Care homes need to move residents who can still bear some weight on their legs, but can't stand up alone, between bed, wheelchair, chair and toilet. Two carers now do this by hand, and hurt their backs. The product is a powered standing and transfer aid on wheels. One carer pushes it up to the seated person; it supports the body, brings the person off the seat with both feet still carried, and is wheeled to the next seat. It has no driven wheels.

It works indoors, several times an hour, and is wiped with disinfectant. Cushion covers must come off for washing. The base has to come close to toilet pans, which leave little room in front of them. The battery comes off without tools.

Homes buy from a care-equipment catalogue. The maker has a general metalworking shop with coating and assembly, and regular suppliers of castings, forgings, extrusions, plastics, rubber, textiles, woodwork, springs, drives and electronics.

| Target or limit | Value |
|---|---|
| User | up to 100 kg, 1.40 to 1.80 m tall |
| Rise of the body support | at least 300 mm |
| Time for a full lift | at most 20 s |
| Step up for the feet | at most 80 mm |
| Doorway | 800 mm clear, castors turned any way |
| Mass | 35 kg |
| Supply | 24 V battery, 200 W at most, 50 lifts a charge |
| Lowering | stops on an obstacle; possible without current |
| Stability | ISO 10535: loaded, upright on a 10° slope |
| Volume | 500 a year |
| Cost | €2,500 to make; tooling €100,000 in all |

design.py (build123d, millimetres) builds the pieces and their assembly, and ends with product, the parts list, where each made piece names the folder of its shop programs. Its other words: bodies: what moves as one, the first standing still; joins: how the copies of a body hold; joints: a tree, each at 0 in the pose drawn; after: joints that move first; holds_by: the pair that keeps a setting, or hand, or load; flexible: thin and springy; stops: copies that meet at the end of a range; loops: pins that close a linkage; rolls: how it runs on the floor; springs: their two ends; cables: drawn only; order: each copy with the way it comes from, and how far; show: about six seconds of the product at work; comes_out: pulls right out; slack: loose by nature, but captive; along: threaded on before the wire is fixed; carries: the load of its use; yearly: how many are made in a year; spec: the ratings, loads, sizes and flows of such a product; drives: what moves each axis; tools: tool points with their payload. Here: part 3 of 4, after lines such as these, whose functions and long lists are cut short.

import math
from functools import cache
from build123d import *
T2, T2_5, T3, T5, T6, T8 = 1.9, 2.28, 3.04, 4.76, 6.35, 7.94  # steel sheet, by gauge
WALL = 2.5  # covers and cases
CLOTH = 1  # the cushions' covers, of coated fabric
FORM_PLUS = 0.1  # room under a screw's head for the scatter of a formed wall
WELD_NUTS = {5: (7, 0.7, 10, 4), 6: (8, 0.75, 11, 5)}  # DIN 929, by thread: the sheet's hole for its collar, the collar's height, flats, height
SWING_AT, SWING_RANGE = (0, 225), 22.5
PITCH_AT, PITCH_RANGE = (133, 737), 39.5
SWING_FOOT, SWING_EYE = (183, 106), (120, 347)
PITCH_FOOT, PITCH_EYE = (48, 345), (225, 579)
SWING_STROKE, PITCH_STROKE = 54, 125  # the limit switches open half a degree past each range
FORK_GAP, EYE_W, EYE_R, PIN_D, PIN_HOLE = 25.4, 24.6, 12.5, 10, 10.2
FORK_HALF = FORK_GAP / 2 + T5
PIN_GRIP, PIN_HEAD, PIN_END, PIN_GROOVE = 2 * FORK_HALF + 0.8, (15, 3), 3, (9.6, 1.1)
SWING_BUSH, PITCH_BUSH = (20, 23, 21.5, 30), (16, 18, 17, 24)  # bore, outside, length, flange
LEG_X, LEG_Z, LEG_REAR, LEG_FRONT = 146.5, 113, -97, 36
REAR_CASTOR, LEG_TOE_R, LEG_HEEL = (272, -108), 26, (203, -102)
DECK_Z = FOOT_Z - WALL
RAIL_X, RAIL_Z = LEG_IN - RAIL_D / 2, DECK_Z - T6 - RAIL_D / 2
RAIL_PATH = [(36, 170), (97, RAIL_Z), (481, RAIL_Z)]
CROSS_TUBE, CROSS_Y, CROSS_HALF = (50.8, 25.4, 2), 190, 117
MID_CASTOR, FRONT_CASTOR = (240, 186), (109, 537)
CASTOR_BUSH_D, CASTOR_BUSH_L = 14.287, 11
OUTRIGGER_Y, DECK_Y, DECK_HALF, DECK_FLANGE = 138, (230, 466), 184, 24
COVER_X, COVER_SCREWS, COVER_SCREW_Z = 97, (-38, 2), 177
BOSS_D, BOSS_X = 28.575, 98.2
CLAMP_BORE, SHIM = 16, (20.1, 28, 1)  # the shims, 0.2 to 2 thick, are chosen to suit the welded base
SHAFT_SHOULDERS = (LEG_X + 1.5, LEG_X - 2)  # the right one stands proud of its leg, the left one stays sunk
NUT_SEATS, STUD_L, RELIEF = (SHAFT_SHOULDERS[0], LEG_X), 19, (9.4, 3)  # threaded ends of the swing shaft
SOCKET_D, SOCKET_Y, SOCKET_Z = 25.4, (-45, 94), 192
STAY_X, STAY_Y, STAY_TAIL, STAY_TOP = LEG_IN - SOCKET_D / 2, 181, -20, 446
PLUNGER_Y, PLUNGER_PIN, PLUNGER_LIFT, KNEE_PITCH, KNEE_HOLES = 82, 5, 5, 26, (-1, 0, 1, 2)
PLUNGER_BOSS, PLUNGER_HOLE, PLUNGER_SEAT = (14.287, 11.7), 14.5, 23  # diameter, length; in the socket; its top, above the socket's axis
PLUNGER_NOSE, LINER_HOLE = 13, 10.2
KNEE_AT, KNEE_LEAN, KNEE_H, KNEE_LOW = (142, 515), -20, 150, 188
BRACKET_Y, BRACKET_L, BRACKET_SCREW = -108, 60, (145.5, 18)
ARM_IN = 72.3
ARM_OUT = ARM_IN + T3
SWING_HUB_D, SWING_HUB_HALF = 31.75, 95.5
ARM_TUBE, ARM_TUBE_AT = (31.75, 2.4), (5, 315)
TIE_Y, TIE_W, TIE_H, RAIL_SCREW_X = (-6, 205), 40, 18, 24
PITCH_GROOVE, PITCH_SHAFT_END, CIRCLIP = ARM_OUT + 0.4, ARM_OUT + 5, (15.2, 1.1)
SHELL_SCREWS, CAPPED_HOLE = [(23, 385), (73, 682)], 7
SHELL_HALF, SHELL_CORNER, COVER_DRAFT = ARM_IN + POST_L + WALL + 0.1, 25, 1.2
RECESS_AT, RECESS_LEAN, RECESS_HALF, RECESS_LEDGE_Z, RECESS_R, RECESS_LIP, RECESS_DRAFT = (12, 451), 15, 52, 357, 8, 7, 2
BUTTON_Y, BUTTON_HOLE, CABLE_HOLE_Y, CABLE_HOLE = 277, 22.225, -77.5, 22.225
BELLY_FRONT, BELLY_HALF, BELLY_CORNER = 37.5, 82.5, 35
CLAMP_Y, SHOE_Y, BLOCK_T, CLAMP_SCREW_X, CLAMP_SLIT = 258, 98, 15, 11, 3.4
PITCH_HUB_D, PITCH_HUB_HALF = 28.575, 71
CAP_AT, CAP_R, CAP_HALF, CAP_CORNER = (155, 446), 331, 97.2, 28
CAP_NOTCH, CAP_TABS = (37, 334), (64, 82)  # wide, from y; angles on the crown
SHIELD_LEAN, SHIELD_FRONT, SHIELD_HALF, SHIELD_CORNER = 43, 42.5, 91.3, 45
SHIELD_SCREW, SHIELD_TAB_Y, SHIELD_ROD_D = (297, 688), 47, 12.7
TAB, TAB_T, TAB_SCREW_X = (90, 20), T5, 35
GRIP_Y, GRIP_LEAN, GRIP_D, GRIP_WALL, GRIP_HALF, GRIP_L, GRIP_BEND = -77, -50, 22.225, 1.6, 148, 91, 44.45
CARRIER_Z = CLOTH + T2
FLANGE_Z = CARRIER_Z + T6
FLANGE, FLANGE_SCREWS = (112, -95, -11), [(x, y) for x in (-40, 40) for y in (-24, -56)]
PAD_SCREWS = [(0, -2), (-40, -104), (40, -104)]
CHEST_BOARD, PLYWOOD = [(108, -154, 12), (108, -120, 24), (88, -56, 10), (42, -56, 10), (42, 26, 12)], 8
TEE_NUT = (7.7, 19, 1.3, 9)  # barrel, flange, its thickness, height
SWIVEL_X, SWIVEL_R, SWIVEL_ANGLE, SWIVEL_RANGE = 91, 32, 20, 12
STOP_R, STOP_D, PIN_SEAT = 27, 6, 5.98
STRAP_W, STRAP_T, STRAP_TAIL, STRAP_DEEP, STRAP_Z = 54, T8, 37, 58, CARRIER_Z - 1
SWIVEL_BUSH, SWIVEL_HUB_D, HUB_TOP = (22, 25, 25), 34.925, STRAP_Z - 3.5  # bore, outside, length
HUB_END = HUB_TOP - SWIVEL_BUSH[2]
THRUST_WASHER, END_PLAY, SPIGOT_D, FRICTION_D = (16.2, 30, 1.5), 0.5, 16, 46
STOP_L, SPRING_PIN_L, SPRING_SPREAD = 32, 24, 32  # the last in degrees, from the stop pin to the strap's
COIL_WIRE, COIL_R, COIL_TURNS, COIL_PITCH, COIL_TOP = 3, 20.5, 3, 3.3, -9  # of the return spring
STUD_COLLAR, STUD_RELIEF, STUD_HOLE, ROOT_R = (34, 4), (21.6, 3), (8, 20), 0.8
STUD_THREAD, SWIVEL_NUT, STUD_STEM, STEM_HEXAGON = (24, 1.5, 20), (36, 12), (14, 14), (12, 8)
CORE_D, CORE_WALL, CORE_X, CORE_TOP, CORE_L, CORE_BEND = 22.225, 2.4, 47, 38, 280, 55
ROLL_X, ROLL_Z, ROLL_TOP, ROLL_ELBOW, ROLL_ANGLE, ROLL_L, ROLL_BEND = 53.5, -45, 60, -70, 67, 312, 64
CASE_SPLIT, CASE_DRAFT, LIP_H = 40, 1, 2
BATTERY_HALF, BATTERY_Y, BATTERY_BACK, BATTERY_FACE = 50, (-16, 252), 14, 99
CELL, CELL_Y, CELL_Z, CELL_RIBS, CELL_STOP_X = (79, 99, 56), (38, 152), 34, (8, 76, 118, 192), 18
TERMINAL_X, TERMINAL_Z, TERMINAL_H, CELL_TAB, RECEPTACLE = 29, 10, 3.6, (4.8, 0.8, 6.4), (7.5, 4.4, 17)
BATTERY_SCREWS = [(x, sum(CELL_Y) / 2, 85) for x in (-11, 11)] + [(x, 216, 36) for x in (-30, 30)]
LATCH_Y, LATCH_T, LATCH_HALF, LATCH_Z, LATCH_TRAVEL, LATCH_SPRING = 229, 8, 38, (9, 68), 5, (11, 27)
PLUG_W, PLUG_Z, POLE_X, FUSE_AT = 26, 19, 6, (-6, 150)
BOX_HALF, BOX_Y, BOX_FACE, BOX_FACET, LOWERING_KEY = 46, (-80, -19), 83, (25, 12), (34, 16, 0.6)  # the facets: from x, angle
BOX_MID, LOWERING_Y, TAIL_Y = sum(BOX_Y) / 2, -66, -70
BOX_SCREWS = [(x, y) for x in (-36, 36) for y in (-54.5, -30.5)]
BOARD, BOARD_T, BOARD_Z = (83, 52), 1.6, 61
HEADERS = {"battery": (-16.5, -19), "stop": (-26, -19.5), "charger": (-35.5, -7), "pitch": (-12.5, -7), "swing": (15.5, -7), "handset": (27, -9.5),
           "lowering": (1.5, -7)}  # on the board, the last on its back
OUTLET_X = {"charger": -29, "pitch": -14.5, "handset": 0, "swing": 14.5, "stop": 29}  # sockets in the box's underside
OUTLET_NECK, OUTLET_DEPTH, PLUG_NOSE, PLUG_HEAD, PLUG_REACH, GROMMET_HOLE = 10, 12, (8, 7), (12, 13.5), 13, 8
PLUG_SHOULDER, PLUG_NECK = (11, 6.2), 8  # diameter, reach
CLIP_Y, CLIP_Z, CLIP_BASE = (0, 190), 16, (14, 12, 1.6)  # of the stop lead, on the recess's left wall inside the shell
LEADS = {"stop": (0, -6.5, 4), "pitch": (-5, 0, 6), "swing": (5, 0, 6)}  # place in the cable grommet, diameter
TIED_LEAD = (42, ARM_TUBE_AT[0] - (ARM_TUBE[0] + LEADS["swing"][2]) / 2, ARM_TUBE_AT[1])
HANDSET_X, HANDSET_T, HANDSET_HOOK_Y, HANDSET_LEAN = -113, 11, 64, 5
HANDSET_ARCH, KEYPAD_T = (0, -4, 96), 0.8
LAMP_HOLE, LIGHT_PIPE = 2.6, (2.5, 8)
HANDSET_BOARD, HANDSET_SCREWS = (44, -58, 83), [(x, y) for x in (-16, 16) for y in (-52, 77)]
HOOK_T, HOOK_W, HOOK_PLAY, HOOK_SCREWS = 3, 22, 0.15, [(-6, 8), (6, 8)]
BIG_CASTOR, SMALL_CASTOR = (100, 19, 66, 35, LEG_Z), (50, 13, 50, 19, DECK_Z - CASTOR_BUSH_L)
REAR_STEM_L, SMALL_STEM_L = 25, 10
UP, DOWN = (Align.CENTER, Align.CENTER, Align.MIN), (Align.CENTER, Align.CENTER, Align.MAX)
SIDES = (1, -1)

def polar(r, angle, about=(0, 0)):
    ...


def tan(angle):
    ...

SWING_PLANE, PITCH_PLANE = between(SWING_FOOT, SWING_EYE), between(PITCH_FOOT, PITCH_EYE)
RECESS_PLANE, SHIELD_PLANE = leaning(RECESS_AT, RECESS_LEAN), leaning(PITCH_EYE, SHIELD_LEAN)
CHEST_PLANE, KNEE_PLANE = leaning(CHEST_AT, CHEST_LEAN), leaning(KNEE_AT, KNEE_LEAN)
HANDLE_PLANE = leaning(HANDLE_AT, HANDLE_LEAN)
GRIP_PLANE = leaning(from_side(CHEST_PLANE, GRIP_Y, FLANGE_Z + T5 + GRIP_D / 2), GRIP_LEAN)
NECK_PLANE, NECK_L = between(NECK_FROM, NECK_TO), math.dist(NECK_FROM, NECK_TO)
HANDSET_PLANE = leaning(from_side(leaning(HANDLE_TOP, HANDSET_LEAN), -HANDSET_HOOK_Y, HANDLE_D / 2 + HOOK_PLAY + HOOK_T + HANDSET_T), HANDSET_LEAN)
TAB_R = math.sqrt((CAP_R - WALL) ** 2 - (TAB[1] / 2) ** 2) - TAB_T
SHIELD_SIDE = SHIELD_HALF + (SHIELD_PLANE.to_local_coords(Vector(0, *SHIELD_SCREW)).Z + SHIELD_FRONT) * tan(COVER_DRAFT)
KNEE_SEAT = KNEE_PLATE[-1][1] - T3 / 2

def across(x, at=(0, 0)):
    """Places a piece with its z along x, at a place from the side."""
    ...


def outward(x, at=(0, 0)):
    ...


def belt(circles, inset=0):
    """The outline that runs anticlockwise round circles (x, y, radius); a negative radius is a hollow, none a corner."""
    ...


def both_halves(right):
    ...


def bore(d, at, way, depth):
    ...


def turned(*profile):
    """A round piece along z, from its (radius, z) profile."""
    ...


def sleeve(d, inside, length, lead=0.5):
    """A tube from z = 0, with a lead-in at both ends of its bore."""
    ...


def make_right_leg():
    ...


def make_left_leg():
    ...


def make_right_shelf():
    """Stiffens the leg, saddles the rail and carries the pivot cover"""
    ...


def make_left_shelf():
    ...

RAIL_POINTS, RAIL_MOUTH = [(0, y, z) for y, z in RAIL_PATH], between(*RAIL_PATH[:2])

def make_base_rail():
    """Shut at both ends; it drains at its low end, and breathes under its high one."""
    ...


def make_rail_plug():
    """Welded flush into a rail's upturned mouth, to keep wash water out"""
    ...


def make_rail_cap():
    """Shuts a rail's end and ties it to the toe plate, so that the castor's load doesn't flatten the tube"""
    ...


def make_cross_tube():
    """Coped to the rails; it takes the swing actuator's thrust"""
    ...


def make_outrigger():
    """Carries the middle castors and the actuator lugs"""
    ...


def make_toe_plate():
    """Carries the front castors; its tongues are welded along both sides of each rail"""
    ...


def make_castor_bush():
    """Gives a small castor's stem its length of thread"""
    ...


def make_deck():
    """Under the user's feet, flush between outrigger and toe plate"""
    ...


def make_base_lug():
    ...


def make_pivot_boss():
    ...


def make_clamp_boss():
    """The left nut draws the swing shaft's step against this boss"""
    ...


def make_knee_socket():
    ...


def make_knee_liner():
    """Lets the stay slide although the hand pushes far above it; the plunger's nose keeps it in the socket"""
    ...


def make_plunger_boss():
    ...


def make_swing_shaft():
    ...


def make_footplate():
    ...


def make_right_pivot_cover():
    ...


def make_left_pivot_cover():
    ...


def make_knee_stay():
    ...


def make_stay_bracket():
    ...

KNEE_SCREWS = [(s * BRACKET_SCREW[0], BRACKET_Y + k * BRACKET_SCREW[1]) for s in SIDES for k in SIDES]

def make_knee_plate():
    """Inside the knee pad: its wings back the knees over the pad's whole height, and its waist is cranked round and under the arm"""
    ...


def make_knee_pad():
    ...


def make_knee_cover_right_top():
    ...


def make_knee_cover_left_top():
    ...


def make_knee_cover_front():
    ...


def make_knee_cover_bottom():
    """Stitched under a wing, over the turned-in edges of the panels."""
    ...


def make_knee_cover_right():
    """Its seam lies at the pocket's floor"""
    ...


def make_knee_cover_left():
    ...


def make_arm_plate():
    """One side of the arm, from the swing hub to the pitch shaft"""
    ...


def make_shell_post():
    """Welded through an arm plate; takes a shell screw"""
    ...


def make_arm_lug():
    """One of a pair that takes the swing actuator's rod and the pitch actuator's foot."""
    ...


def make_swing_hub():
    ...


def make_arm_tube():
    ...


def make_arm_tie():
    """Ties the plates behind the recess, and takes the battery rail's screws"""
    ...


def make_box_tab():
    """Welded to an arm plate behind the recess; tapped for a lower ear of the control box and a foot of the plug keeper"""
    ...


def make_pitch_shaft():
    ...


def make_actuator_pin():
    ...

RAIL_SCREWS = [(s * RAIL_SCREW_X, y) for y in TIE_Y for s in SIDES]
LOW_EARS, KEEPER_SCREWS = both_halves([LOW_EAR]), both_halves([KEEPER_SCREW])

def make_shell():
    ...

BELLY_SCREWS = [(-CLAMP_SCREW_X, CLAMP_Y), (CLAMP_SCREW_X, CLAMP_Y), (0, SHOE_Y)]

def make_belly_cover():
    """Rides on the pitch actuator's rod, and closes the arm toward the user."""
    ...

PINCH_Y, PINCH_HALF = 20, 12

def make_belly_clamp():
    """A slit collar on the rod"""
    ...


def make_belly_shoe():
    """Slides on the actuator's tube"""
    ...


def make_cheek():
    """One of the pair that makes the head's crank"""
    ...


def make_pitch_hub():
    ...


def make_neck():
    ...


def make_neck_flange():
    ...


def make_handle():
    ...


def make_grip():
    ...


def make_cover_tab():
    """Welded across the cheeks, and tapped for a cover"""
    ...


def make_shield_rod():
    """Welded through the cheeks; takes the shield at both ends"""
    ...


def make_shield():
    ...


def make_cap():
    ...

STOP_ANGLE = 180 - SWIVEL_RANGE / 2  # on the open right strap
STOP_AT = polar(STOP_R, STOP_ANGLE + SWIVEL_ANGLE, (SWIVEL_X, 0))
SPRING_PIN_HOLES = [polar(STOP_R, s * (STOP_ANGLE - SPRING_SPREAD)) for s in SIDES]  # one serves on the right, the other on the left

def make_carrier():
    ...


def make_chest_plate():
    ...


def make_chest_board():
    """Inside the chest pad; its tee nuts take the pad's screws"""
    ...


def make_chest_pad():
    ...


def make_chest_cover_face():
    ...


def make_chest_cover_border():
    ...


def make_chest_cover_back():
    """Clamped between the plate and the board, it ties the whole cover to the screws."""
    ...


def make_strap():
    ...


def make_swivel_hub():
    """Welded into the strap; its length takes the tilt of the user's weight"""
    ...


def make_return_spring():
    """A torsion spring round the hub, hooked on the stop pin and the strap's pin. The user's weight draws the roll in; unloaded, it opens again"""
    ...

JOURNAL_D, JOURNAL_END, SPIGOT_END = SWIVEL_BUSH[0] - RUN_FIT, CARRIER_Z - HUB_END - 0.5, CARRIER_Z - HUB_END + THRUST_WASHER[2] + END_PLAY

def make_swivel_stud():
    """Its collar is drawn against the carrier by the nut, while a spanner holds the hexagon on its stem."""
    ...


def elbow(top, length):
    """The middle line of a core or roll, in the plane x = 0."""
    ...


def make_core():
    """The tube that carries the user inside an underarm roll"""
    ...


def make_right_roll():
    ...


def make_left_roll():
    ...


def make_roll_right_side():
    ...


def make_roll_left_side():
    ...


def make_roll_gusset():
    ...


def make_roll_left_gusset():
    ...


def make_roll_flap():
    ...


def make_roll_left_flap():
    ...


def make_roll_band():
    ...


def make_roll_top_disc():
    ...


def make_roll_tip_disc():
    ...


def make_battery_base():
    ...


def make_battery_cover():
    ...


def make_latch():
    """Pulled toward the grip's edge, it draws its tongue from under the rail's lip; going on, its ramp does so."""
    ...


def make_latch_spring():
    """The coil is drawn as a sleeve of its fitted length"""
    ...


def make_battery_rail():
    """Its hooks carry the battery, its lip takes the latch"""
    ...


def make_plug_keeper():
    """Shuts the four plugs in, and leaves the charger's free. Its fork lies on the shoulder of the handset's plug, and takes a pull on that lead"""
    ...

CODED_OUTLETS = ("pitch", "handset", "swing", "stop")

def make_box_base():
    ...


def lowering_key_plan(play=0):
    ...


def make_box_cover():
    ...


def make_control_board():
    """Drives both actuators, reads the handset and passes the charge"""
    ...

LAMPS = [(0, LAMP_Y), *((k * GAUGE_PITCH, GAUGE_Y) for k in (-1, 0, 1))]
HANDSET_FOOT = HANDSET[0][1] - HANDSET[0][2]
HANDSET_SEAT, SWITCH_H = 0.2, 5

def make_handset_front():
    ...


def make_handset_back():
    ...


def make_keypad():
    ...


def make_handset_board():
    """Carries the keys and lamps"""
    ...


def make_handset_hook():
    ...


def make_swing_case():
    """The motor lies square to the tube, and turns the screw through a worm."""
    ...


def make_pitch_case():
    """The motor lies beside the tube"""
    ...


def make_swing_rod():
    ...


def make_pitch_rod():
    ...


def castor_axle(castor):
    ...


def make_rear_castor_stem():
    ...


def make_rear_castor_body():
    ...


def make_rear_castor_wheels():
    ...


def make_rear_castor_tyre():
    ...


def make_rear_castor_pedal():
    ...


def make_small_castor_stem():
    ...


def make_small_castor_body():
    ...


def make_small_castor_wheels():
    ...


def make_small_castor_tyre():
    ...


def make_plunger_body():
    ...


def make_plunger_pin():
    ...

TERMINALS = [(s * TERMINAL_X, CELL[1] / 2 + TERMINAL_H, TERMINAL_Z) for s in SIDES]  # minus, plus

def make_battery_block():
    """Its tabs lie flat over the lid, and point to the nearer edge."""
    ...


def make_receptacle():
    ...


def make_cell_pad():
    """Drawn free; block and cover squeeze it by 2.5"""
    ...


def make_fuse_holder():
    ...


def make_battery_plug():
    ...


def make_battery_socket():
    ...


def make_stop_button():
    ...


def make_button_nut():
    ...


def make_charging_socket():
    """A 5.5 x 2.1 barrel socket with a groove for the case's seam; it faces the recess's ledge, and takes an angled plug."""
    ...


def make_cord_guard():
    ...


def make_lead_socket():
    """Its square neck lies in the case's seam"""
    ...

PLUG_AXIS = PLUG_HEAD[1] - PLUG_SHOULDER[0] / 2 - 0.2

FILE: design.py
def make_lead_plug():
    """Angled, and moulded on its lead; the O-ring on its nose is drawn as a tight fit"""
    (nose, deep), (head, high) = PLUG_NOSE, PLUG_HEAD
    with BuildPart() as plug:
        add(turned((0, -deep), (nose / 2 - 0.5, -deep), (nose / 2 + 0.03, 0.5 - deep), (nose / 2 + 0.03, 2), (head / 2, 2), (head / 2, high, 1), (0, high)))
        add([bore(d, (0, 0, PLUG_AXIS), (0, -1, 0), reach) for d, reach in (PLUG_SHOULDER, (PLUG_NECK, PLUG_REACH))])
    return plug.part


def make_lowering_key():
    with BuildPart() as key:
        extrude(lowering_key_plan(), -LOWERING_KEY[2])
    return key.part


def make_light_pipe():
    with BuildPart() as pipe:
        Cylinder(LIGHT_PIPE[0] / 2, LIGHT_PIPE[1], align=DOWN)
    return pipe.part


def make_lead_clip():
    """Its base lies on z = 0, and the lead along y."""
    (long, wide, t), r = CLIP_BASE, LEADS["stop"][2] / 2
    with BuildPart() as clip:
        Box(wide, long, t, align=UP)
        with BuildSketch(Plane.XZ):
            with Locations((0, t + r)):
                Circle(r + 1.2)
                Circle(r + 0.1, mode=Mode.SUBTRACT)
                Rectangle(1.4 * r, 2 * r, align=(Align.CENTER, Align.MIN), mode=Mode.SUBTRACT)
        extrude(amount=long / 4, both=True)
    return clip.part


def make_cable_grommet():
    """Split; it is closed round the leads once their plugs have passed the shell's hole."""
    r = CABLE_HOLE / 2
    with BuildPart() as grommet:
        add(turned((0, -WALL - 2), (r, -WALL - 2), (r + 1.5, -WALL), (r + 0.3, -WALL), (r + 0.3, 0), (r + 1.7, 0), (r + 1.7, 1.8, 1), (0, 1.8)))
        for x, y, d in LEADS.values():
            with Locations((x, y)):
                Hole(d / 2)
    return grommet.part


# Standard parts


def hexagon(flats, thread, high):
    with BuildPart() as nut:
        with BuildSketch():
            RegularPolygon(flats / 2, 6, major_radius=False)
            Circle(thread / 2, mode=Mode.SUBTRACT)
        extrude(amount=high)
    return nut.part


def collared_nut(d):
    """Drawn as welded, with its three projections sunk; its collar centres it in the sheet."""
    hole, collar, flats, high = WELD_NUTS[d]
    with BuildPart() as nut:
        add([hexagon(flats, d, high), Pos(0, 0, -collar) * ring(d, hole - 0.1, collar)])
    return nut.part


def make_lock_nut():
    with BuildPart() as nut:
        add([hexagon(18, 12, 10.8), turned((6, 10.8), (8.45, 10.8), (7.2, 14.4), (6, 14.4))])
    return nut.part


def make_swivel_nut():
    (flats, high), corner = SWIVEL_NUT, 2.2
    with BuildPart() as nut:
        add(hexagon(flats, STUD_THREAD[0], high))
        rim = flats / 2 + corner / tan(30)
        add(turned((0, 0), (flats / 2, 0), (rim, corner), (rim, high - corner), (flats / 2, high), (0, high)), mode=Mode.INTERSECT)
    return nut.part


def make_tee_nut():
    """Its four prongs, which lie in the wood, are left out"""
    barrel, flange, t, high = TEE_NUT
    return turned((3, t - high), (barrel / 2, t - high), (barrel / 2, 0), (flange / 2, 0), (flange / 2, t), (3, t))


def ring(inside, d, t):
    return turned((inside / 2, 0), (d / 2, 0), (d / 2, t), (inside / 2, t))


def screw(d, length, head, high, key, crown=0.45):
    with BuildPart() as piece:
        add(turned((0, -length), (d / 2 - 0.4, -length), (d / 2, 0.4 - length), (d / 2, 0), (head / 2, 0), (head / 2, high, high * 0.8 * crown * 2), (0, high)))
        with BuildSketch(Plane.XY.offset(high)):
            RegularPolygon(key / 2, 6, major_radius=False)
        extrude(amount=-high * 0.55, mode=Mode.SUBTRACT)
    return piece.part


def button_screw(d, length):
    return screw(d, length, {3: 5.7, 4: 7.6, 5: 9.5, 6: 10.5, 8: 14}[d], d * 0.55, {3: 2, 4: 2.5, 5: 3, 6: 4, 8: 5}[d], 0.55)


def cap_screw(d, length):
    return screw(d, length, {4: 7, 6: 10}[d], d, d - 1, 0.06)


def tapping_screw(d, length):
    return screw(d, length, d * 1.9, d * 0.8, d * 0.6)


def make_capped_screw():
    with BuildPart() as piece:
        add(turned((0, -10), (2.5, -10), (2.5, 0), (10, 0), (10, 4.5, 2.5), (5, 7, 8), (0, 7)))
        with BuildSketch(Plane.XY.offset(7)):
            RegularPolygon(1.5, 6, major_radius=False)
        extrude(amount=-3, mode=Mode.SUBTRACT)
    return piece.part


def make_nut_cap():
    """Its six gripping ribs are drawn as one hexagon"""
    with BuildPart() as cap:
        add(turned((0, 0), (13, 0), (13, 14), (12.2, 14), (12.2, 26, 11), (0, 26)))
        Cylinder(12.1, 2.6, align=UP, mode=Mode.SUBTRACT)
        with BuildSketch():
            RegularPolygon(8.7, 6, major_radius=False)  # over its ribs
        extrude(amount=17.5, mode=Mode.SUBTRACT)
        Cylinder(6.5, 21, align=UP, mode=Mode.SUBTRACT)
    return cap.part


def make_cable_tie():
    """Round the arm tube and the swing actuator's lead"""
    bundle = [(0, 0, ARM_TUBE[0] / 2), (TIED_LEAD[1] - ARM_TUBE_AT[0], 0, LEADS["swing"][2] / 2)]
    with BuildPart() as tie:
        extrude(belt(bundle, -1.3), 2.4, both=True)
        extrude(belt(bundle), 2.4, both=True, mode=Mode.SUBTRACT)
        with Locations((0, -ARM_TUBE[0] / 2 - 3, 0)):
            Box(7, 5.5, 7.6)
    return tie.part


def flanged_bush(inside, d, length, flange):
    """Drawn at the size of its H7 seat; as sold it is wrapped 0.035 to 0.075 larger"""
    t = (d - inside) / 2
    return turned((inside / 2, t - length), (d / 2 - 0.2, t - length), (d / 2, t - length + 0.6), (d / 2, 0), (flange / 2, 0), (flange / 2, t),
                  (inside / 2, t, t * 0.9))


def make_swivel_bush():
    """Drawn at the size of its H7 seat"""
    inside, d, length = SWIVEL_BUSH
    return sleeve(d, inside, length, 0.5)

def open_ring(groove, d, gap):
    with BuildPart() as clip:
        add(ring(groove, d, 1))
        Box(gap, d, 3, align=(Align.CENTER, Align.MAX, Align.CENTER), mode=Mode.SUBTRACT)
    return clip.part


def dowel(length):
    r = STOP_D / 2
    return turned((0, 0), (r - 0.6, 0), (r, 0.6), (r, length - 0.6), (r - 0.6, length), (0, length))


def make_tube_plug():
    ribs = GRIP_D / 2 - GRIP_WALL + 0.3
    return turned((0, 2), (GRIP_D / 2, 2, 1), (GRIP_D / 2, 0), (ribs, 0), (ribs, -11), (ribs - 1, -12), (7.5, -12), (7.5, -0.5), (0, -0.5))


# Places

RECESS, CHEST, KNEE, SHIELD = RECESS_PLANE.location, CHEST_PLANE.location, KNEE_PLANE.location, SHIELD_PLANE.location
SWING_ACTUATOR, PITCH_ACTUATOR, HANDSET_AT = SWING_PLANE.location, PITCH_PLANE.location, Pos(HANDSET_X, 0, 0) * HANDSET_PLANE.location
FLIP, HALF_TURN, DOWNWARD, UPWARD = Rot(180, 0, 0), Rot(0, 0, 180), Rot(90, 0, 0), Rot(-90, 0, 0)
FORK = [across(FORK_GAP / 2), across(-FORK_HALF)]
PINS = [SWING_FOOT, SWING_EYE, PITCH_FOOT, PITCH_EYE]
REAR_SEATS = [Pos(s * REAR_CASTOR[0], REAR_CASTOR[1], LEG_Z) for s in SIDES]
SMALL_SEATS = [Pos(s * x, y, DECK_Z - CASTOR_BUSH_L) * HALF_TURN for x, y in (MID_CASTOR, FRONT_CASTOR) for s in SIDES]
CAPPED_NUTS = [outward(s * x, SWING_AT) for s, x in zip(SIDES, NUT_SEATS)] + [seat * Pos(0, 0, T5) for seat in REAR_SEATS]
SWIVELS = [CHEST * Pos(s * SWIVEL_X, 0) * Rot(0, 0, s * SWIVEL_ANGLE) for s in SIDES]
COILS = [place * Pos(0, 0, COIL_TOP) * Rot(0, 0, 90 + s * (STOP_ANGLE - SPRING_SPREAD / 2 - 90)) for place, s in zip(SWIVELS, SIDES)]
PLUNGERS = [Pos(s * STAY_X, PLUNGER_Y, SOCKET_Z + PLUNGER_SEAT) for s in SIDES]
ROLLS = [SWIVELS[0], SWIVELS[1] * Pos(-2 * ROLL_X, 0)]  # the two rolls wear the same cover
ROLL_TIP = Pos(ROLL_X, *elbow(ROLL_TOP, ROLL_L - CLOTH)[-1][1:]) * Rot(90 + ROLL_ANGLE, 0, 0)
SOCKETS = [Pos(s * STAY_X, SOCKET_Y[0], SOCKET_Z) * UPWARD for s in SIDES]
BLOCKS = [RECESS * Pos(0, y, CELL_Z) for y in CELL_Y]  # both face up, so that no tab faces another
OUTLETS = {name: RECESS * Pos(x, BOX_Y[0] - 0.1, CASE_SPLIT) * DOWNWARD * Rot(0, 0, 180 * (name == "handset")) for name, x in OUTLET_X.items()}
CLIPS = [RECESS * Pos(-RECESS_HALF - WALL - CLIP_Z * tan(RECESS_DRAFT), y, CLIP_Z) * Rot(0, -90 - RECESS_DRAFT, 0) for y in CLIP_Y]
CONTROL_BOARD_AT = RECESS * Pos(0, BOX_MID, BOARD_Z + BOARD_T) * FLIP
HEAD_LIFT = 10 * tan(COVER_DRAFT)  # of a capped screw, on a drafted flank


def axle(seat, castor):
    return seat * Pos(castor_axle(castor)) * Rot(0, 90, 0)


def tyres(seats, castor):
    return [axle(seat, castor) * Pos(0, 0, s * (castor[2] - castor[1]) / 2) * turn for seat in seats for s, turn in zip(SIDES, (Rot(), FLIP))]


def on_crown(angle, r, x=0):
    return Plane((x, *polar(r, angle, CAP_AT)), x_dir=(1, 0, 0), z_dir=(0, *polar(1, angle))).location


if __name__ == "__main__":
    right_leg, left_leg, right_shelf, left_shelf = make_right_leg(), make_left_leg(), make_right_shelf(), make_left_shelf()
    base_rail, cross_tube, outrigger, toe_plate, deck = make_base_rail(), make_cross_tube(), make_outrigger(), make_toe_plate(), make_deck()
    base_lug, pivot_boss, knee_socket, swing_shaft = make_base_lug(), make_pivot_boss(), make_knee_socket(), make_swing_shaft()
    castor_bush, plunger_boss, shell_post = make_castor_bush(), make_plunger_boss(), make_shell_post()
    rail_cap, rail_plug, clamp_boss, knee_liner = make_rail_cap(), make_rail_plug(), make_clamp_boss(), make_knee_liner()
    footplate, right_pivot_cover, left_pivot_cover = make_footplate(), make_right_pivot_cover(), make_left_pivot_cover()
    knee_stay, stay_bracket, knee_plate, knee_pad = make_knee_stay(), make_stay_bracket(), make_knee_plate(), make_knee_pad()
    arm_plate, arm_lug, swing_hub, arm_tube, arm_tie = make_arm_plate(), make_arm_lug(), make_swing_hub(), make_arm_tube(), make_arm_tie()
    pitch_shaft, actuator_pin, shell = make_pitch_shaft(), make_actuator_pin(), make_shell()
    belly_cover, belly_clamp, belly_shoe = make_belly_cover(), make_belly_clamp(), make_belly_shoe()
    cheek, pitch_hub, neck, neck_flange, handle, grip = make_cheek(), make_pitch_hub(), make_neck(), make_neck_flange(), make_handle(), make_grip()
    cover_tab, shield_rod, shield, cap = make_cover_tab(), make_shield_rod(), make_shield(), make_cap()
    carrier, chest_plate, chest_pad, strap, swivel_stud = make_carrier(), make_chest_plate(), make_chest_pad(), make_strap(), make_swivel_stud()
    core, right_roll, left_roll, swivel_hub, chest_board = make_core(), make_right_roll(), make_left_roll(), make_swivel_hub(), make_chest_board()
    knee_front, knee_right, knee_left = make_knee_cover_front(), make_knee_cover_right(), make_knee_cover_left()
    knee_right_top, knee_left_top, knee_bottom = make_knee_cover_right_top(), make_knee_cover_left_top(), make_knee_cover_bottom()
    chest_face, chest_border, chest_back = make_chest_cover_face(), make_chest_cover_border(), make_chest_cover_back()
    right_side, left_side, gusset, flap, band = make_roll_right_side(), make_roll_left_side(), make_roll_gusset(), make_roll_flap(), make_roll_band()
    left_gusset, left_flap, top_disc, tip_disc = make_roll_left_gusset(), make_roll_left_flap(), make_roll_top_disc(), make_roll_tip_disc()
    battery_rail, battery_base, battery_cover = make_battery_rail(), make_battery_base(), make_battery_cover()
    latch, latch_spring, box_base, box_cover, control_board = make_latch(), make_latch_spring(), make_box_base(), make_box_cover(), make_control_board()
    handset_front, handset_back, keypad = make_handset_front(), make_handset_back(), make_keypad()
    handset_board, handset_hook = make_handset_board(), make_handset_hook()
    swing_case, swing_rod, pitch_case, pitch_rod = make_swing_case(), make_swing_rod(), make_pitch_case(), make_pitch_rod()
    rear_stem, rear_body, rear_pedal = make_rear_castor_stem(), make_rear_castor_body(), make_rear_castor_pedal()
    rear_wheels, rear_tyre = make_rear_castor_wheels(), make_rear_castor_tyre()
    small_stem, small_body, small_wheels, small_tyre = make_small_castor_stem(), make_small_castor_body(), make_small_castor_wheels(), make_small_castor_tyre()
    plunger_body, plunger_pin, battery_block, fuse_holder = make_plunger_body(), make_plunger_pin(), make_battery_block(), make_fuse_holder()
    battery_plug, battery_socket, charging_socket = make_battery_plug(), make_battery_socket(), make_charging_socket()
    stop_button, button_nut, cord_guard, lowering_key = make_stop_button(), make_button_nut(), make_cord_guard(), make_lowering_key()
    lead_socket, lead_plug, receptacle, cell_pad, light_pipe = make_lead_socket(), make_lead_plug(), make_receptacle(), make_cell_pad(), make_light_pipe()
    swing_bush, pitch_bush, circlip, pin_clip = flanged_bush(*SWING_BUSH), flanged_bush(*PITCH_BUSH), open_ring(CIRCLIP[0], 20, 3), open_ring(PIN_GROOVE[0], 14,
                            1.8)
    nut, washer, large_washer, friction_washer = make_lock_nut(), ring(13, 24, 2.5), ring(8.4, 24, 2), ring(STUD_COLLAR[0] + 0.4, FRICTION_D, 1)
    shim, swivel_bush, swivel_nut, swivel_screw, tee_nut = ring(*SHIM), make_swivel_bush(), make_swivel_nut(), button_screw(8, 16), make_tee_nut()
    nut_cap, cable_tie, capped_screw = make_nut_cap(), make_cable_tie(), make_capped_screw()
    return_spring, thrust_washer, stop_pin, spring_pin = make_return_spring(), ring(*THRUST_WASHER), dowel(STOP_L), dowel(SPRING_PIN_L)
    tube_plug, lead_clip, box_tab, plug_keeper = make_tube_plug(), make_lead_clip(), make_box_tab(), make_plug_keeper()
    pivot_screw, cover_screw, belly_screw = button_screw(3, 6), button_screw(4, 8), button_screw(4, 12)
    rail_screw, ear_screw, knee_screw, pad_screw = button_screw(5, 12), button_screw(5, 16), button_screw(6, 12), button_screw(6, 20)
    pinch_screw, flange_screw, tie_nut, weld_nut, cable_grommet = cap_screw(4, 25), cap_screw(6, 12), collared_nut(5), collared_nut(6), make_cable_grommet()
    box_screw, battery_screw, handset_screw = tapping_screw(2.9, 13), tapping_screw(2.9, 9.5), tapping_screw(2.2, 9.5)

    assembly = Compound(children=[
        Location() * right_leg,  # Right leg-1
        Location() * left_leg,  # Left leg-1
        Location() * right_shelf,  # Right shelf-1
        Location() * left_shelf,  # Left shelf-1
        *[Pos(s * RAIL_X, 0, 0) * base_rail for s in SIDES],  # Base rail
        *[Pos(s * RAIL_X, *RAIL_PATH[-1]) * DOWNWARD * rail_cap for s in SIDES],  # Rail cap
        *[Pos(s * RAIL_X, 0, 0) * RAIL_MOUTH.location * UPWARD * rail_plug for s in SIDES],  # Rail plug
        Pos(0, CROSS_Y, DECK_Z - T6 - CROSS_TUBE[1] / 2) * cross_tube,  # Cross tube-1
        Pos(0, 0, DECK_Z - T6) * outrigger,  # Outrigger-1
        Pos(0, 0, DECK_Z - T6) * toe_plate,  # Toe plate-1
        Pos(0, DECK_Y[1], DECK_Z) * deck,  # Deck-1
        *[seat * castor_bush for seat in SMALL_SEATS],  # Castor bush
        *[place * base_lug for place in FORK],  # Base lug
        outward(BOSS_X, SWING_AT) * pivot_boss,  # Pivot boss-1
        outward(-BOSS_X, SWING_AT) * clamp_boss,  # Clamp boss-1
        *[outward(s * (BOSS_X - SHIM[2]), SWING_AT) * shim for s in SIDES],  # Shim
        *[place * knee_socket for place in SOCKETS],  # Knee socket
        *[place * knee_liner for place in SOCKETS],  # Knee liner
        Location() * footplate,  # Footplate-1
        across(0) * right_pivot_cover,  # Right pivot cover-1
        HALF_TURN * across(0) * left_pivot_cover,  # Left pivot cover-1
        *[outward(s * COVER_X, (y, COVER_SCREW_Z)) * FLIP * pivot_screw for s in SIDES for y in COVER_SCREWS],  # Pivot cover screw
        across(0, SWING_AT) * swing_shaft,  # Swing shaft-1
        *[place * washer for place in CAPPED_NUTS],  # Washer
        *[place * Pos(0, 0, 2.5) * nut for place in CAPPED_NUTS],  # Nut
        *[place * nut_cap for place in CAPPED_NUTS],  # Nut cap
        *[seat * rear_stem for seat in REAR_SEATS],  # Rear castor stem
        *[seat * rear_body for seat in REAR_SEATS],  # Rear castor body
        *[seat * rear_pedal for seat in REAR_SEATS],  # Rear castor pedal
        *[axle(seat, BIG_CASTOR) * rear_wheels for seat in REAR_SEATS],  # Rear castor wheels
        *[place * rear_tyre for place in tyres(REAR_SEATS, BIG_CASTOR)],  # Rear castor tyre
        *[seat * small_stem for seat in SMALL_SEATS],  # Small castor stem
        *[seat * small_body for seat in SMALL_SEATS],  # Small castor body
        *[axle(seat, SMALL_CASTOR) * small_wheels for seat in SMALL_SEATS],  # Small castor wheels
        *[place * small_tyre for place in tyres(SMALL_SEATS, SMALL_CASTOR)],  # Small castor tyre
        *[place * plunger_boss for place in PLUNGERS],  # Plunger boss
        *[place * plunger_body for place in PLUNGERS],  # Plunger body
        *[place * plunger_pin for place in PLUNGERS],  # Plunger pin
        *[Pos(s * STAY_X, 0, SOCKET_Z) * knee_stay for s in SIDES],  # Knee stay
        *[KNEE * Pos(0, BRACKET_Y) * turn * stay_bracket for turn in (Rot(), HALF_TURN)],  # Stay bracket
        KNEE * knee_plate,  # Knee plate-1
        *[KNEE * Pos(*at, -KNEE_SEAT - T3) * FLIP * weld_nut for at in KNEE_SCREWS],  # Weld nut
        KNEE * knee_pad,  # Knee pad-1
        KNEE * knee_right_top,  # Knee cover right top-1
        KNEE * knee_left_top,  # Knee cover left top-1
        KNEE * knee_front,  # Knee cover front-1
        KNEE * knee_right,  # Knee cover right-1
        KNEE * knee_left,  # Knee cover left-1
        *[KNEE * Pos(0, -KNEE_H - CLOTH / 2) * turn * DOWNWARD * knee_bottom for turn in (Rot(), HALF_TURN)],  # Knee cover bottom
        *[KNEE * Pos(*at, T3 - KNEE_SEAT) * knee_screw for at in KNEE_SCREWS],  # Knee screw
        *[across(x) * arm_plate for x in (ARM_IN, -ARM_OUT)],  # Arm plate
        *[place * arm_lug for place in FORK],  # Arm lug
        across(-SWING_HUB_HALF, SWING_AT) * swing_hub,  # Swing hub-1
        *[outward(s * SWING_HUB_HALF, SWING_AT) * swing_bush for s in SIDES],  # Swing bush
        across(0, ARM_TUBE_AT) * arm_tube,  # Arm tube-1
        *[RECESS * Pos(0, y, -WALL) * arm_tie for y in TIE_Y],  # Arm tie
        *[RECESS * Pos(*at, -WALL - T3) * FLIP * tie_nut for at in RAIL_SCREWS],  # Tie nut
        *[RECESS * Pos(0, 0, -WALL - T5 / 2) * turn * box_tab for turn in (Rot(), Rot(0, 180, 0))],  # Box tab
        across(TIED_LEAD[0], ARM_TUBE_AT) * cable_tie,  # Cable tie-1
        *[outward(s * ARM_IN, at) * shell_post for s in SIDES for at in SHELL_SCREWS],  # Shell post
        RECESS * shell,  # Shell-1
        *[outward(s * (SHELL_HALF + HEAD_LIFT), at) * capped_screw for s in SIDES for at in SHELL_SCREWS],  # Shell screw
        across(0, PITCH_AT) * pitch_shaft,  # Pitch shaft-1
        *[outward(s * (PITCH_GROOVE + 0.05), PITCH_AT) * circlip for s in SIDES],  # Circlip
        *[across(-FORK_HALF, at) * actuator_pin for at in PINS],  # Actuator pin
        *[across(PIN_GRIP - FORK_HALF + 0.05, at) * pin_clip for at in PINS],  # Pin clip
        SWING_ACTUATOR * swing_case,  # Swing actuator case-1
        SWING_ACTUATOR * swing_rod,  # Swing actuator rod-1
        PITCH_ACTUATOR * pitch_case,  # Pitch actuator case-1
        PITCH_ACTUATOR * pitch_rod,  # Pitch actuator rod-1
        PITCH_ACTUATOR * belly_cover,  # Belly cover-1
        PITCH_ACTUATOR * Pos(0, CLAMP_Y) * DOWNWARD * belly_clamp,  # Belly clamp-1
        PITCH_ACTUATOR * Pos(0, SHOE_Y) * DOWNWARD * belly_shoe,  # Belly shoe-1
        *[PITCH_ACTUATOR * Pos(*at, -BELLY_FRONT) * FLIP * belly_screw for at in BELLY_SCREWS],  # Belly screw
        PITCH_ACTUATOR * across(PINCH_HALF, (CLAMP_Y, PINCH_Y)) * pinch_screw,  # Pinch screw-1
        *[place * cheek for place in FORK],  # Cheek
        across(-PITCH_HUB_HALF, PITCH_AT) * pitch_hub,  # Pitch hub-1
        *[outward(s * PITCH_HUB_HALF, PITCH_AT) * pitch_bush for s in SIDES],  # Pitch bush
        NECK_PLANE.location * neck,  # Neck-1
        CHEST * Pos(0, 0, FLANGE_Z) * neck_flange,  # Neck flange-1
        HANDLE_PLANE.location * handle,  # Handle-1
        GRIP_PLANE.location * grip,  # Grip-1
        *[GRIP_PLANE.location * Pos(s * GRIP_HALF, GRIP_L) * UPWARD * tube_plug for s in SIDES],  # Tube plug
        *[on_crown(angle, TAB_R) * cover_tab for angle in CAP_TABS],  # Cap tab
        SHIELD * Pos(0, SHIELD_TAB_Y, WALL - SHIELD_FRONT) * cover_tab,  # Shield tab-1
        across(0, SHIELD_SCREW) * shield_rod,  # Shield rod-1
        SHIELD * shield,  # Shield-1
        *[outward(s * (SHIELD_SIDE + HEAD_LIFT + 2 * FORM_PLUS), SHIELD_SCREW) * capped_screw for s in SIDES],  # Shield screw
        SHIELD * Pos(0, SHIELD_TAB_Y, -SHIELD_FRONT - FORM_PLUS) * FLIP * cover_screw,  # Shield front screw-1
        Location() * cap,  # Cap-1
        *[on_crown(CAP_TABS[0], CAP_R + FORM_PLUS, s * TAB_SCREW_X) * cover_screw for s in SIDES],  # Cap screw
        CHEST * Pos(0, 0, CARRIER_Z) * carrier,  # Carrier-1
        *[CHEST * Pos(*at, FLANGE_Z + T5) * flange_screw for at in FLANGE_SCREWS],  # Flange screw
        CHEST * Pos(0, 0, CLOTH) * chest_plate,  # Chest plate-1
        CHEST * chest_board,  # Chest board-1
        *[CHEST * Pos(*at, -PLYWOOD) * FLIP * tee_nut for at in PAD_SCREWS],  # Pad nut
        CHEST * chest_pad,  # Chest pad-1
        CHEST * chest_face,  # Chest cover face-1
        CHEST * chest_border,  # Chest cover border-1
        CHEST * chest_back,  # Chest cover back-1
        *[CHEST * Pos(*at, FLANGE_Z) * pad_screw for at in PAD_SCREWS],  # Pad screw
        *[place * turn * strap for place, turn in zip(SWIVELS, (Rot(), HALF_TURN))],  # Strap
        *[place * Pos(s * CORE_X, 0) * core for place, s in zip(SWIVELS, SIDES)],  # Core
        SWIVELS[0] * right_roll,  # Right roll-1
        SWIVELS[1] * left_roll,  # Left roll-1
        *[place * right_side for place in ROLLS],  # Roll right side
        *[place * left_side for place in ROLLS],  # Roll left side
        *[place * gusset for place in ROLLS],  # Roll gusset
        *[place * flap for place in ROLLS],  # Roll flap
        *[place * left_gusset for place in ROLLS],  # Roll left gusset
        *[place * left_flap for place in ROLLS],  # Roll left flap
        *[place * band for place in ROLLS],  # Roll band
        *[place * Pos(ROLL_X, ROLL_TOP - CLOTH, ROLL_Z) * UPWARD * top_disc for place in ROLLS],  # Roll top disc
        *[place * ROLL_TIP * tip_disc for place in ROLLS],  # Roll tip disc
        *[place * Pos(0, 0, HUB_END) * swivel_hub for place in SWIVELS],  # Swivel hub
        *[place * Pos(0, 0, HUB_END) * swivel_bush for place in SWIVELS],  # Swivel bush
        *[place * Pos(0, 0, CARRIER_Z) * swivel_stud for place in SWIVELS],  # Swivel stud
        *[place * Pos(0, 0, FLANGE_Z) * swivel_nut for place in SWIVELS],  # Swivel nut
        *[place * Pos(0, 0, STRAP_Z) * friction_washer for place in SWIVELS],  # Friction washer
        *[place * Pos(0, 0, HUB_END - END_PLAY / 2) * FLIP * thrust_washer for place in SWIVELS],  # Thrust washer
        *[place * Pos(0, 0, CARRIER_Z - SPIGOT_END) * FLIP * large_washer for place in SWIVELS],  # Swivel washer
        *[place * Pos(0, 0, CARRIER_Z - SPIGOT_END - 2) * FLIP * swivel_screw for place in SWIVELS],  # Swivel screw
        *[CHEST * Pos(*at, FLANGE_Z) * FLIP * stop_pin for at in both_halves([STOP_AT])],  # Stop pin
        *[place * Pos(*at, STRAP_Z) * FLIP * spring_pin for place, at in zip(SWIVELS, both_halves(SPRING_PIN_HOLES[:1]))],  # Spring pin
        *[place * return_spring for place in COILS],  # Return spring
        RECESS * battery_rail,  # Battery rail-1
        *[RECESS * Pos(*at, T2 + WALL) * ear_screw for at in RAIL_SCREWS[:2]],  # Ear screw
        *[RECESS * Pos(*at, T2) * rail_screw for at in RAIL_SCREWS[2:]],  # Rail screw
        *[RECESS * Pos(*at, T2 + WALL) * belly_screw for at in LOW_EARS],  # Lower ear screw
        RECESS * plug_keeper,  # Plug keeper-1
        *[RECESS * Pos(*at, T2 + T2_5) * belly_screw for at in KEEPER_SCREWS],  # Keeper screw
        RECESS * Pos(0, BUTTON_Y) * stop_button,  # Stop button-1
        RECESS * Pos(0, BUTTON_Y, -WALL) * FLIP * button_nut,  # Button nut-1
        *[place * lead_clip for place in CLIPS],  # Lead clip
        RECESS * box_base,  # Box base-1
        RECESS * box_cover,  # Box cover-1
        CONTROL_BOARD_AT * control_board,  # Control board-1
        *[RECESS * Pos(*at, BOARD_Z - WALL) * FLIP * box_screw for at in BOX_SCREWS],  # Box screw
        RECESS * Pos(0, BOX_Y[1]) * HALF_TURN * battery_plug,  # Battery plug-1
        OUTLETS["charger"] * charging_socket,  # Charging socket-1
        *[OUTLETS[name] * lead_socket for name in CODED_OUTLETS],  # Lead socket
        *[OUTLETS[name] * lead_plug for name in CODED_OUTLETS],  # Lead plug
        RECESS * Pos(0, LOWERING_Y, BOX_FACE) * lowering_key,  # Lowering key-1
        RECESS * Pos(0, CABLE_HOLE_Y) * cable_grommet,  # Cable grommet-1
        RECESS * battery_base,  # Battery base-1
        RECESS * battery_cover,  # Battery cover-1
        *[place * battery_block for place in BLOCKS],  # Battery block
        *[place * Pos(*at) * receptacle for place in BLOCKS for at in TERMINALS],  # Receptacle
        *[place * Pos(0, 0, (CELL[2] + BATTERY_FACE - WALL - CELL_Z) / 2) * cell_pad for place in BLOCKS],  # Cell pad
        RECESS * Pos(*FUSE_AT, BATTERY_BACK + WALL) * fuse_holder,  # Fuse holder-1
        RECESS * Pos(0, BATTERY_Y[0]) * battery_socket,  # Battery socket-1
        *[RECESS * Pos(x, y, z - WALL) * FLIP * battery_screw for x, y, z in BATTERY_SCREWS],  # Battery screw
        RECESS * Pos(0, LATCH_Y + LATCH_T / 2) * UPWARD * HALF_TURN * latch,  # Latch-1
        RECESS * Pos(0, LATCH_Y, LATCH_SPRING[1] + 0.1) * latch_spring,  # Latch spring-1
        HANDSET_AT * handset_front,  # Handset front-1
        HANDSET_AT * handset_back,  # Handset back-1
        HANDSET_AT * Pos(0, 0, HANDSET_T - KEYPAD_T) * keypad,  # Keypad-1
        *[HANDSET_AT * Pos(*at, HANDSET_T + 0.2) * light_pipe for at in LAMPS],  # Light pipe
        HANDSET_AT * Pos(0, 0, HANDSET_SEAT) * handset_board,  # Handset board-1
        HANDSET_AT * across(0) * handset_hook,  # Handset hook-1
        *[HANDSET_AT * Pos(*at, HANDSET_SEAT - 2) * FLIP * handset_screw for at in HANDSET_SCREWS],  # Handset screw
        *[HANDSET_AT * Pos(*at, -HANDSET_T - HOOK_T) * FLIP * handset_screw for at in HOOK_SCREWS],  # Hook screw
        HANDSET_AT * Pos(0, HANDSET_FOOT) * DOWNWARD * cord_guard,  # Cord guard-1
    ])


WHITE, BLUE, GREY, TAN, BLACK = "#ecebe6 paint", "#a3bcd6 plastic", "#c9c9c8 plastic", "#c9a25c plastic", "black paint"
COVER_WHITE, CHROME = "#e9e9e4 plastic", "#9a9794 chrome"
STEEL, STRONG_STEEL, TURNED_STEEL = "mild steel S235", "structural steel S355", "steel C45"
KNEE_COVER = ["Knee cover front", "Knee cover right top", "Knee cover left top", "Knee cover right", "Knee cover left"]
CHEST_COVER = ["Chest cover border", "Chest cover face", "Chest cover back"]
ROLL_SEAMS = [["Roll gusset", "Roll right side", "Roll left gusset", "Roll band", "Roll top disc", "Roll tip disc"], ["Roll left gusset", "Roll left side"],
              ["Roll flap", "Roll right side", "Roll top disc"], ["Roll left flap", "Roll left side", "Roll top disc"]]

ROLL_COVER = list(dict.fromkeys(name for seam in ROLL_SEAMS for name in seam))
MADE = [
    (STEEL, WHITE, ["Right shelf", "Left shelf", "Cross tube", "Rail cap", "Rail plug", "Castor bush", "Pivot boss", "Knee socket", "Shell post",
                    "Arm tube", "Arm tie", "Box tab", "Swing hub", "Pitch hub", "Handle", "Grip", "Shield rod"]),
    (STRONG_STEEL, WHITE, ["Right leg", "Left leg", "Base rail", "Outrigger", "Toe plate", "Deck", "Base lug", "Arm lug", "Cheek", "Neck", "Neck flange",
                           "Clamp boss", "Arm plate"]),
    (STRONG_STEEL, BLACK, ["Carrier", "Strap", "Swivel hub", "Core", "Knee plate", "Plug keeper"]),
    (STEEL, BLACK, ["Chest plate"]),
    ("alloy steel 42CrMo4", CHROME, ["Knee stay"]),
    (STRONG_STEEL, CHROME, ["Stay bracket"]),
    (STEEL, "zinc steel", ["Battery rail"]),
    (TURNED_STEEL, "nickel", ["Pitch shaft"]),
    (TURNED_STEEL, "zinc steel", ["Actuator pin"]),
    ("ABS", BLUE, ["Footplate", "Right pivot cover", "Left pivot cover", "Cap"]),
    ("ABS", COVER_WHITE, ["Shell", "Belly cover"]),
    ("ABS", GREY, ["Shield", "Handset front", "Handset back", "Handset hook"]),
    ("ABS V0", GREY, ["Battery base", "Battery cover", "Box base", "Box cover"]),
    ("ABS", "chrome", ["Latch"]),
    ("acetal (POM)", "white plastic", ["Belly clamp", "Belly shoe"]),
    ("foam", TAN, ["Chest pad", "Knee pad", "Right roll", "Left roll"]),
    ("fabric", TAN, [*KNEE_COVER, "Knee cover bottom", *CHEST_COVER, *ROLL_COVER]),
    ("plywood", "birch", ["Chest board"]),
    ("PTFE", "white plastic", ["Knee liner"]),
    ("rubber NBR", GREY, ["Keypad"]),
    ("stainless steel 304", "stainless steel", ["Plunger boss", "Latch spring"]),
    ("spring steel", "blackened steel", ["Return spring"]),
    ("FR4", "green plastic", ["Control board", "Handset board"]),
]
HOIST_UNIT = ("linear actuator for patient hoists 24 V 4 A, {} N push, {} mm/s, stroke {}, self-locking, with position potentiometer and limit switches, "
              "anti-entrapment switch that stops it drawing in at {} N of pull, hand lowering by a 6 mm hexagon key, IP54")
SWING_UNIT, PITCH_UNIT = HOIST_UNIT.format(6000, 5, SWING_STROKE, 150), HOIST_UNIT.format(4000, 9, PITCH_STROKE, 100)
REAR_UNIT, SMALL_UNIT = "twin-wheel castor 100 with brake, stem M12 x 25, 100 kg", "low twin-wheel castor 50, stem M8 x 10 with locking patch, 80 kg"
PLUNGER_UNIT = "indexing plunger with pull ring and rest position (a quarter turn holds it out), M10 x 1, pin 5, travel 5, with its own spring"


def bought(name, material, finish, grams, *threads):
    return {"bought": name, "material": material, "finish": finish, "grams": grams, **({"threads": list(threads)} if threads else {})}


def thread(male, d, pitch, z0, z1):
    return {"male": male, "d": d, "pitch": pitch, "from": [0, 0, z0], "to": [0, 0, z1]}


def each(name, *numbers):
    """Copies of a piece: those numbered, or the first so many."""
    return [f"{name}-{k}" for k in (numbers if len(numbers) != 1 else range(1, numbers[0] + 1))]


def one(*names):
    return [f"{name}-1" for name in names]


def point(place, *local):
    return [round(v, 2) for v in (place * Pos(*local)).position]


def way(place, *local):
    return [round(v, 4) for v in (place * Pos(*local)).position - place.position]


def castor_swivel(piece, k):
    return [f"{piece} {part}-{k}" for part in (("body", "pedal") if piece == "Rear castor" else ("body",))]


def castor_rollers(piece, k):
    return [f"{piece} wheels-{k}", *each(f"{piece} tyre", 2 * k - 1, 2 * k)]


def put(copies, side=None, travel=50, **more):
    return {"put": copies, **({"from": side, "travel": travel} if side else {}), **more}


def cable(d, finish, *runs):
    """Each run is a body, a place on it, and points in that place; a point of six numbers has its direction."""
    return {"d": d, "finish": finish, "through": [[body, point(place, *p[:3]), *([way(place, *p[3:])] if p[3:] else [])] for body, place, *points in runs
                            for p in points]}


def header(name, aside=0, high=10):
    return "arm", CONTROL_BOARD_AT, (HEADERS[name][0] + aside, HEADERS[name][1], BOARD_T + high, *Z)


def pigtail(name, d, finish, aside=0, high=10):
    """From a header of the board to the back of its socket."""
    x = OUTLET_X[name] + aside
    return cable(d, finish, header(name, aside, high), ("arm", RECESS, (x * 0.9, -56, CASE_SPLIT - 4), (x, BOX_Y[0] + OUTLET_DEPTH, CASE_SPLIT, *BACK)))


def plugged(name):
    return "arm", OUTLETS[name], (0, -PLUG_REACH, PLUG_AXIS, *BACK)


def grommet(name):
    x, y, _ = LEADS[name]
    return "arm", RECESS, *((x, CABLE_HOLE_Y + y, z, *DOWN_Z) for z in (2, -5))


def slack(s):
    """A loop behind the recess, which lets the shell come off far enough to pass the plug."""
    return "arm", RECESS, *((s * x, y, z) for x, y, z in ((12, -68, -25), (20, -34, -31), (24, 20, -31), (42, 40, -31), (60, 20, -31)))


def terminal(block, pole):
    """The end of a wire, in its receptacle."""
    x, y, z = TERMINALS[pole]
    return x, CELL_Y[block] + y, CELL_Z + z - RECEPTACLE[2], *Z


def posture(swing, pitch, swivel):
    """The handset hangs plumb from the handle."""
    return {"swing": swing, "pitch": pitch, "handset": -swing - pitch, "right swivel": swivel, "left swivel": swivel}


def group(name, *steps):
    return {"group": name, "steps": list(steps)}


def both_sides(name):
    return put([f"{name}-1"], X), put([f"{name}-2"], LEFT)


def sewn(panels, k=1):
    """The first panel is stitched to each of the others."""
    first, *others = (f"{name}-{k}" for name in panels)
    return [[first, other, "sew"] for other in others]


def pinned(k):
    return put([f"Actuator pin-{k}"], LEFT, 45), put([f"Pin clip-{k}"], X, 10)


CAPPED_SCREW = bought("machine screw M5 x 10 with white moulded head 20", "steel", COVER_WHITE, 4, thread(True, 5, 0.8, 0, -10))
X, Y, Z, LEFT, BACK, DOWN_Z = [1, 0, 0], [0, 1, 0], [0, 0, 1], [-1, 0, 0], [0, -1, 0], [0, 0, -1]
REARWARD, FROM_USER, BELLY_OUT = way(RECESS, *Z), way(CHEST, *DOWN_Z), way(PITCH_ACTUATOR, *DOWN_Z)
CASTORS = [(f"{kind.lower()} castor {k}", f"{kind} castor", k, seat, size)
           for kind, seats, size in (("Rear", REAR_SEATS, BIG_CASTOR), ("Small", SMALL_SEATS, SMALL_CASTOR)) for k, seat in enumerate(seats, 1)]
ARM_FRAME = [*each("Arm plate", 2), *each("Arm lug", 2), *each("Arm tie", 2), *each("Tie nut", 4), *each("Shell post", 4), *each("Box tab", 2),
             *one("Swing hub", "Arm tube")]
HEAD_FRAME = [*each("Cheek", 2), *each("Cap tab", 2), *one("Pitch hub", "Neck", "Neck flange", "Handle", "Grip", "Shield tab", "Shield rod")]
CONTROL_BOX = [*one("Box base", "Box cover", "Control board", "Battery plug", "Charging socket", "Lowering key"), *each("Lead socket", 4),
               *each("Box screw", 4)]
HANDSET_PARTS = [*one("Handset front", "Handset back", "Keypad", "Handset board", "Handset hook", "Cord guard"), *each("Handset screw", 4),
                 *each("Hook screw", 2), *each("Light pipe", 4)]
PAIR, BOSSES = (1, 2), one("Pivot boss", "Clamp boss")
RED, DARK, LEAD = "red plastic", "black rubber", "#b4b2b0 plastic"
WORLD, POLE_Z, WIRE_Z, MINUS, PLUS = Location(), PLUG_Z + 6, BATTERY_BACK + WALL + 3, 0, 1
SIDE_NAMES = list(zip(PAIR, ("Right", "Left"), SIDES))

product = {
    "name": "Standing and transfer assist robot",
    "yearly": 500,
    "pieces": {
        **{name: {"folder": name.lower().replace(" ", "_"), "material": material, "finish": finish} for material, finish, names in MADE for name in names},
        **{name: {"folder": "cover_tab", "material": STEEL, "finish": WHITE} for name in ("Cap tab", "Shield tab")},
        "Swing shaft": {"folder": "swing_shaft", "material": TURNED_STEEL, "finish": "nickel",
                        "threads": [thread(True, 12, 1.75, s * (at + RELIEF[1]), s * (seat + STUD_L))
                                    for s, at, seat in zip(SIDES, SHAFT_SHOULDERS, NUT_SEATS)]},
        "Swivel stud": {"folder": "swivel_stud", "material": TURNED_STEEL, "finish": "blackened steel",
                        "threads": [thread(True, *STUD_THREAD[:2], STUD_RELIEF[1], STUD_THREAD[2]),
                                    thread(False, STUD_HOLE[0], 1.25, -SPIGOT_END, STUD_HOLE[1] - SPIGOT_END)]},
        "Swing actuator case": bought(SWING_UNIT, "PA6-GF30", "#8f9092 plastic", 1450),
        "Swing actuator rod": bought(SWING_UNIT, "stainless steel 304", "stainless steel", 350),
        "Pitch actuator case": bought(PITCH_UNIT, "PA6-GF30", "#8f9092 plastic", 1200),
        "Pitch actuator rod": bought(PITCH_UNIT, "stainless steel 304", "stainless steel", 420),
        "Rear castor stem": bought(REAR_UNIT, "steel", "zinc steel", 70, thread(True, 12, 1.75, 0, REAR_STEM_L)),
        "Rear castor body": bought(REAR_UNIT, "PA6", COVER_WHITE, 130),
        "Rear castor pedal": bought(REAR_UNIT, "PA6", "black plastic", 20),
        "Rear castor wheels": bought(REAR_UNIT, "PA6", COVER_WHITE, 130),
        "Rear castor tyre": bought(REAR_UNIT, "TPU", "#4a4a4c plastic", 35),
        "Small castor stem": bought(SMALL_UNIT, "steel", "zinc steel", 11, thread(True, 8, 1.25, 0, SMALL_STEM_L)),
        "Small castor body": bought(SMALL_UNIT, "PA6", GREY, 35),
        "Small castor wheels": bought(SMALL_UNIT, "PA6", GREY, 35),
        "Small castor tyre": bought(SMALL_UNIT, "TPU", "#4a4a4c plastic", 7),
        "Plunger body": bought(PLUNGER_UNIT, "stainless steel 304", "stainless steel", 8, thread(True, 10, 1, 0, -PLUNGER_NOSE)),
        "Plunger pin": bought(PLUNGER_UNIT, "stainless steel 304", "stainless steel", 12),
        "Battery block": bought("sealed lead-acid battery 12 V 2.9 Ah, 79 x 56 x 99", "ABS", "black plastic", 1100),
        "Receptacle": bought("fully insulated push-on receptacle 4.8 x 0.8, crimped", "brass", "blue plastic", 1),
        "Cell pad": bought("self-adhesive foam pad 50 x 30 x 9", "foam", "black rubber", 1.5),
        "Fuse holder": bought("blade fuse holder with 10 A fuse, self-adhesive", "PA6", "black plastic", 10),
        "Battery plug": bought("two-pole blind-mate panel plug 20 A", "PA6", "black plastic", 12),
        "Battery socket": bought("two-pole blind-mate panel socket 20 A, shrouded, floating contacts", "PA6", "black plastic", 12),
        "Charging socket": bought("panel DC socket 5.5 x 2.1, 30 V 2 A", "PA6", "black plastic", 5),
        "Stop button": bought("latching push button 22 mm, flat, 1 NC, 24 V 10 A, IP65", "stainless steel 304", "#a9a7a0 steel", 30,
                              thread(True, 22, 1, 0, -16)),
        "Button nut": bought("panel nut M22 x 1", "brass", "nickel", 4, thread(False, 22, 1, 0, 3)),
        "Cord guard": bought("cord guard and strain relief for 5 mm cable", "TPE", "#b4b2b0 plastic", 2),
        "Lead socket": bought("coded panel socket 10 mm with pigtail, 2 to 10 poles, power poles 10 A, IP65", "PA6", "black plastic", 4),
        "Lead plug": bought("coded angled plug with O-ring, moulded on its lead, 2 to 10 poles, power poles 10 A", "PA6", "#b4b2b0 plastic", 5),
        "Lowering key": bought("sealed membrane key 34 x 16, 1 NO, 30 V 50 mA, self-adhesive, with flat tail 5 x 90 for a 4-way ZIF connector of 1 mm pitch",
                               "PET", GREY, 1),
        "Light pipe": bought("round light pipe 2.5 x 8", "PC", "clear", 0.05),
        "Cable grommet": bought("split grommet and cord grip for a 22 mm hole, for leads of 4, 6 and 6 mm", "rubber EPDM", "black rubber", 4),
        "Lead clip": bought("self-adhesive cable clip for a 4 mm lead, base 14 x 12", "PA6", "black plastic", 0.5),
        "Swing bush": bought("flanged composite bush 20 x 23 x 21.5, flange 30", "steel", "bronze", 19),
        "Pitch bush": bought("flanged composite bush 16 x 18 x 17, flange 24", "steel", "bronze", 8),
        "Swivel bush": bought("wrapped composite bush 22 x 25 x 25", "steel", "bronze", 20),
        "Shim": bought("shim ring DIN 988 20 x 28 x 1", "spring steel", "steel", 2.4),
        "Circlip": {**bought("shaft circlip DIN 471 16 x 1, groove 15.2 x 1.1", "spring steel", "blackened steel", 0.7), "flexible": True},
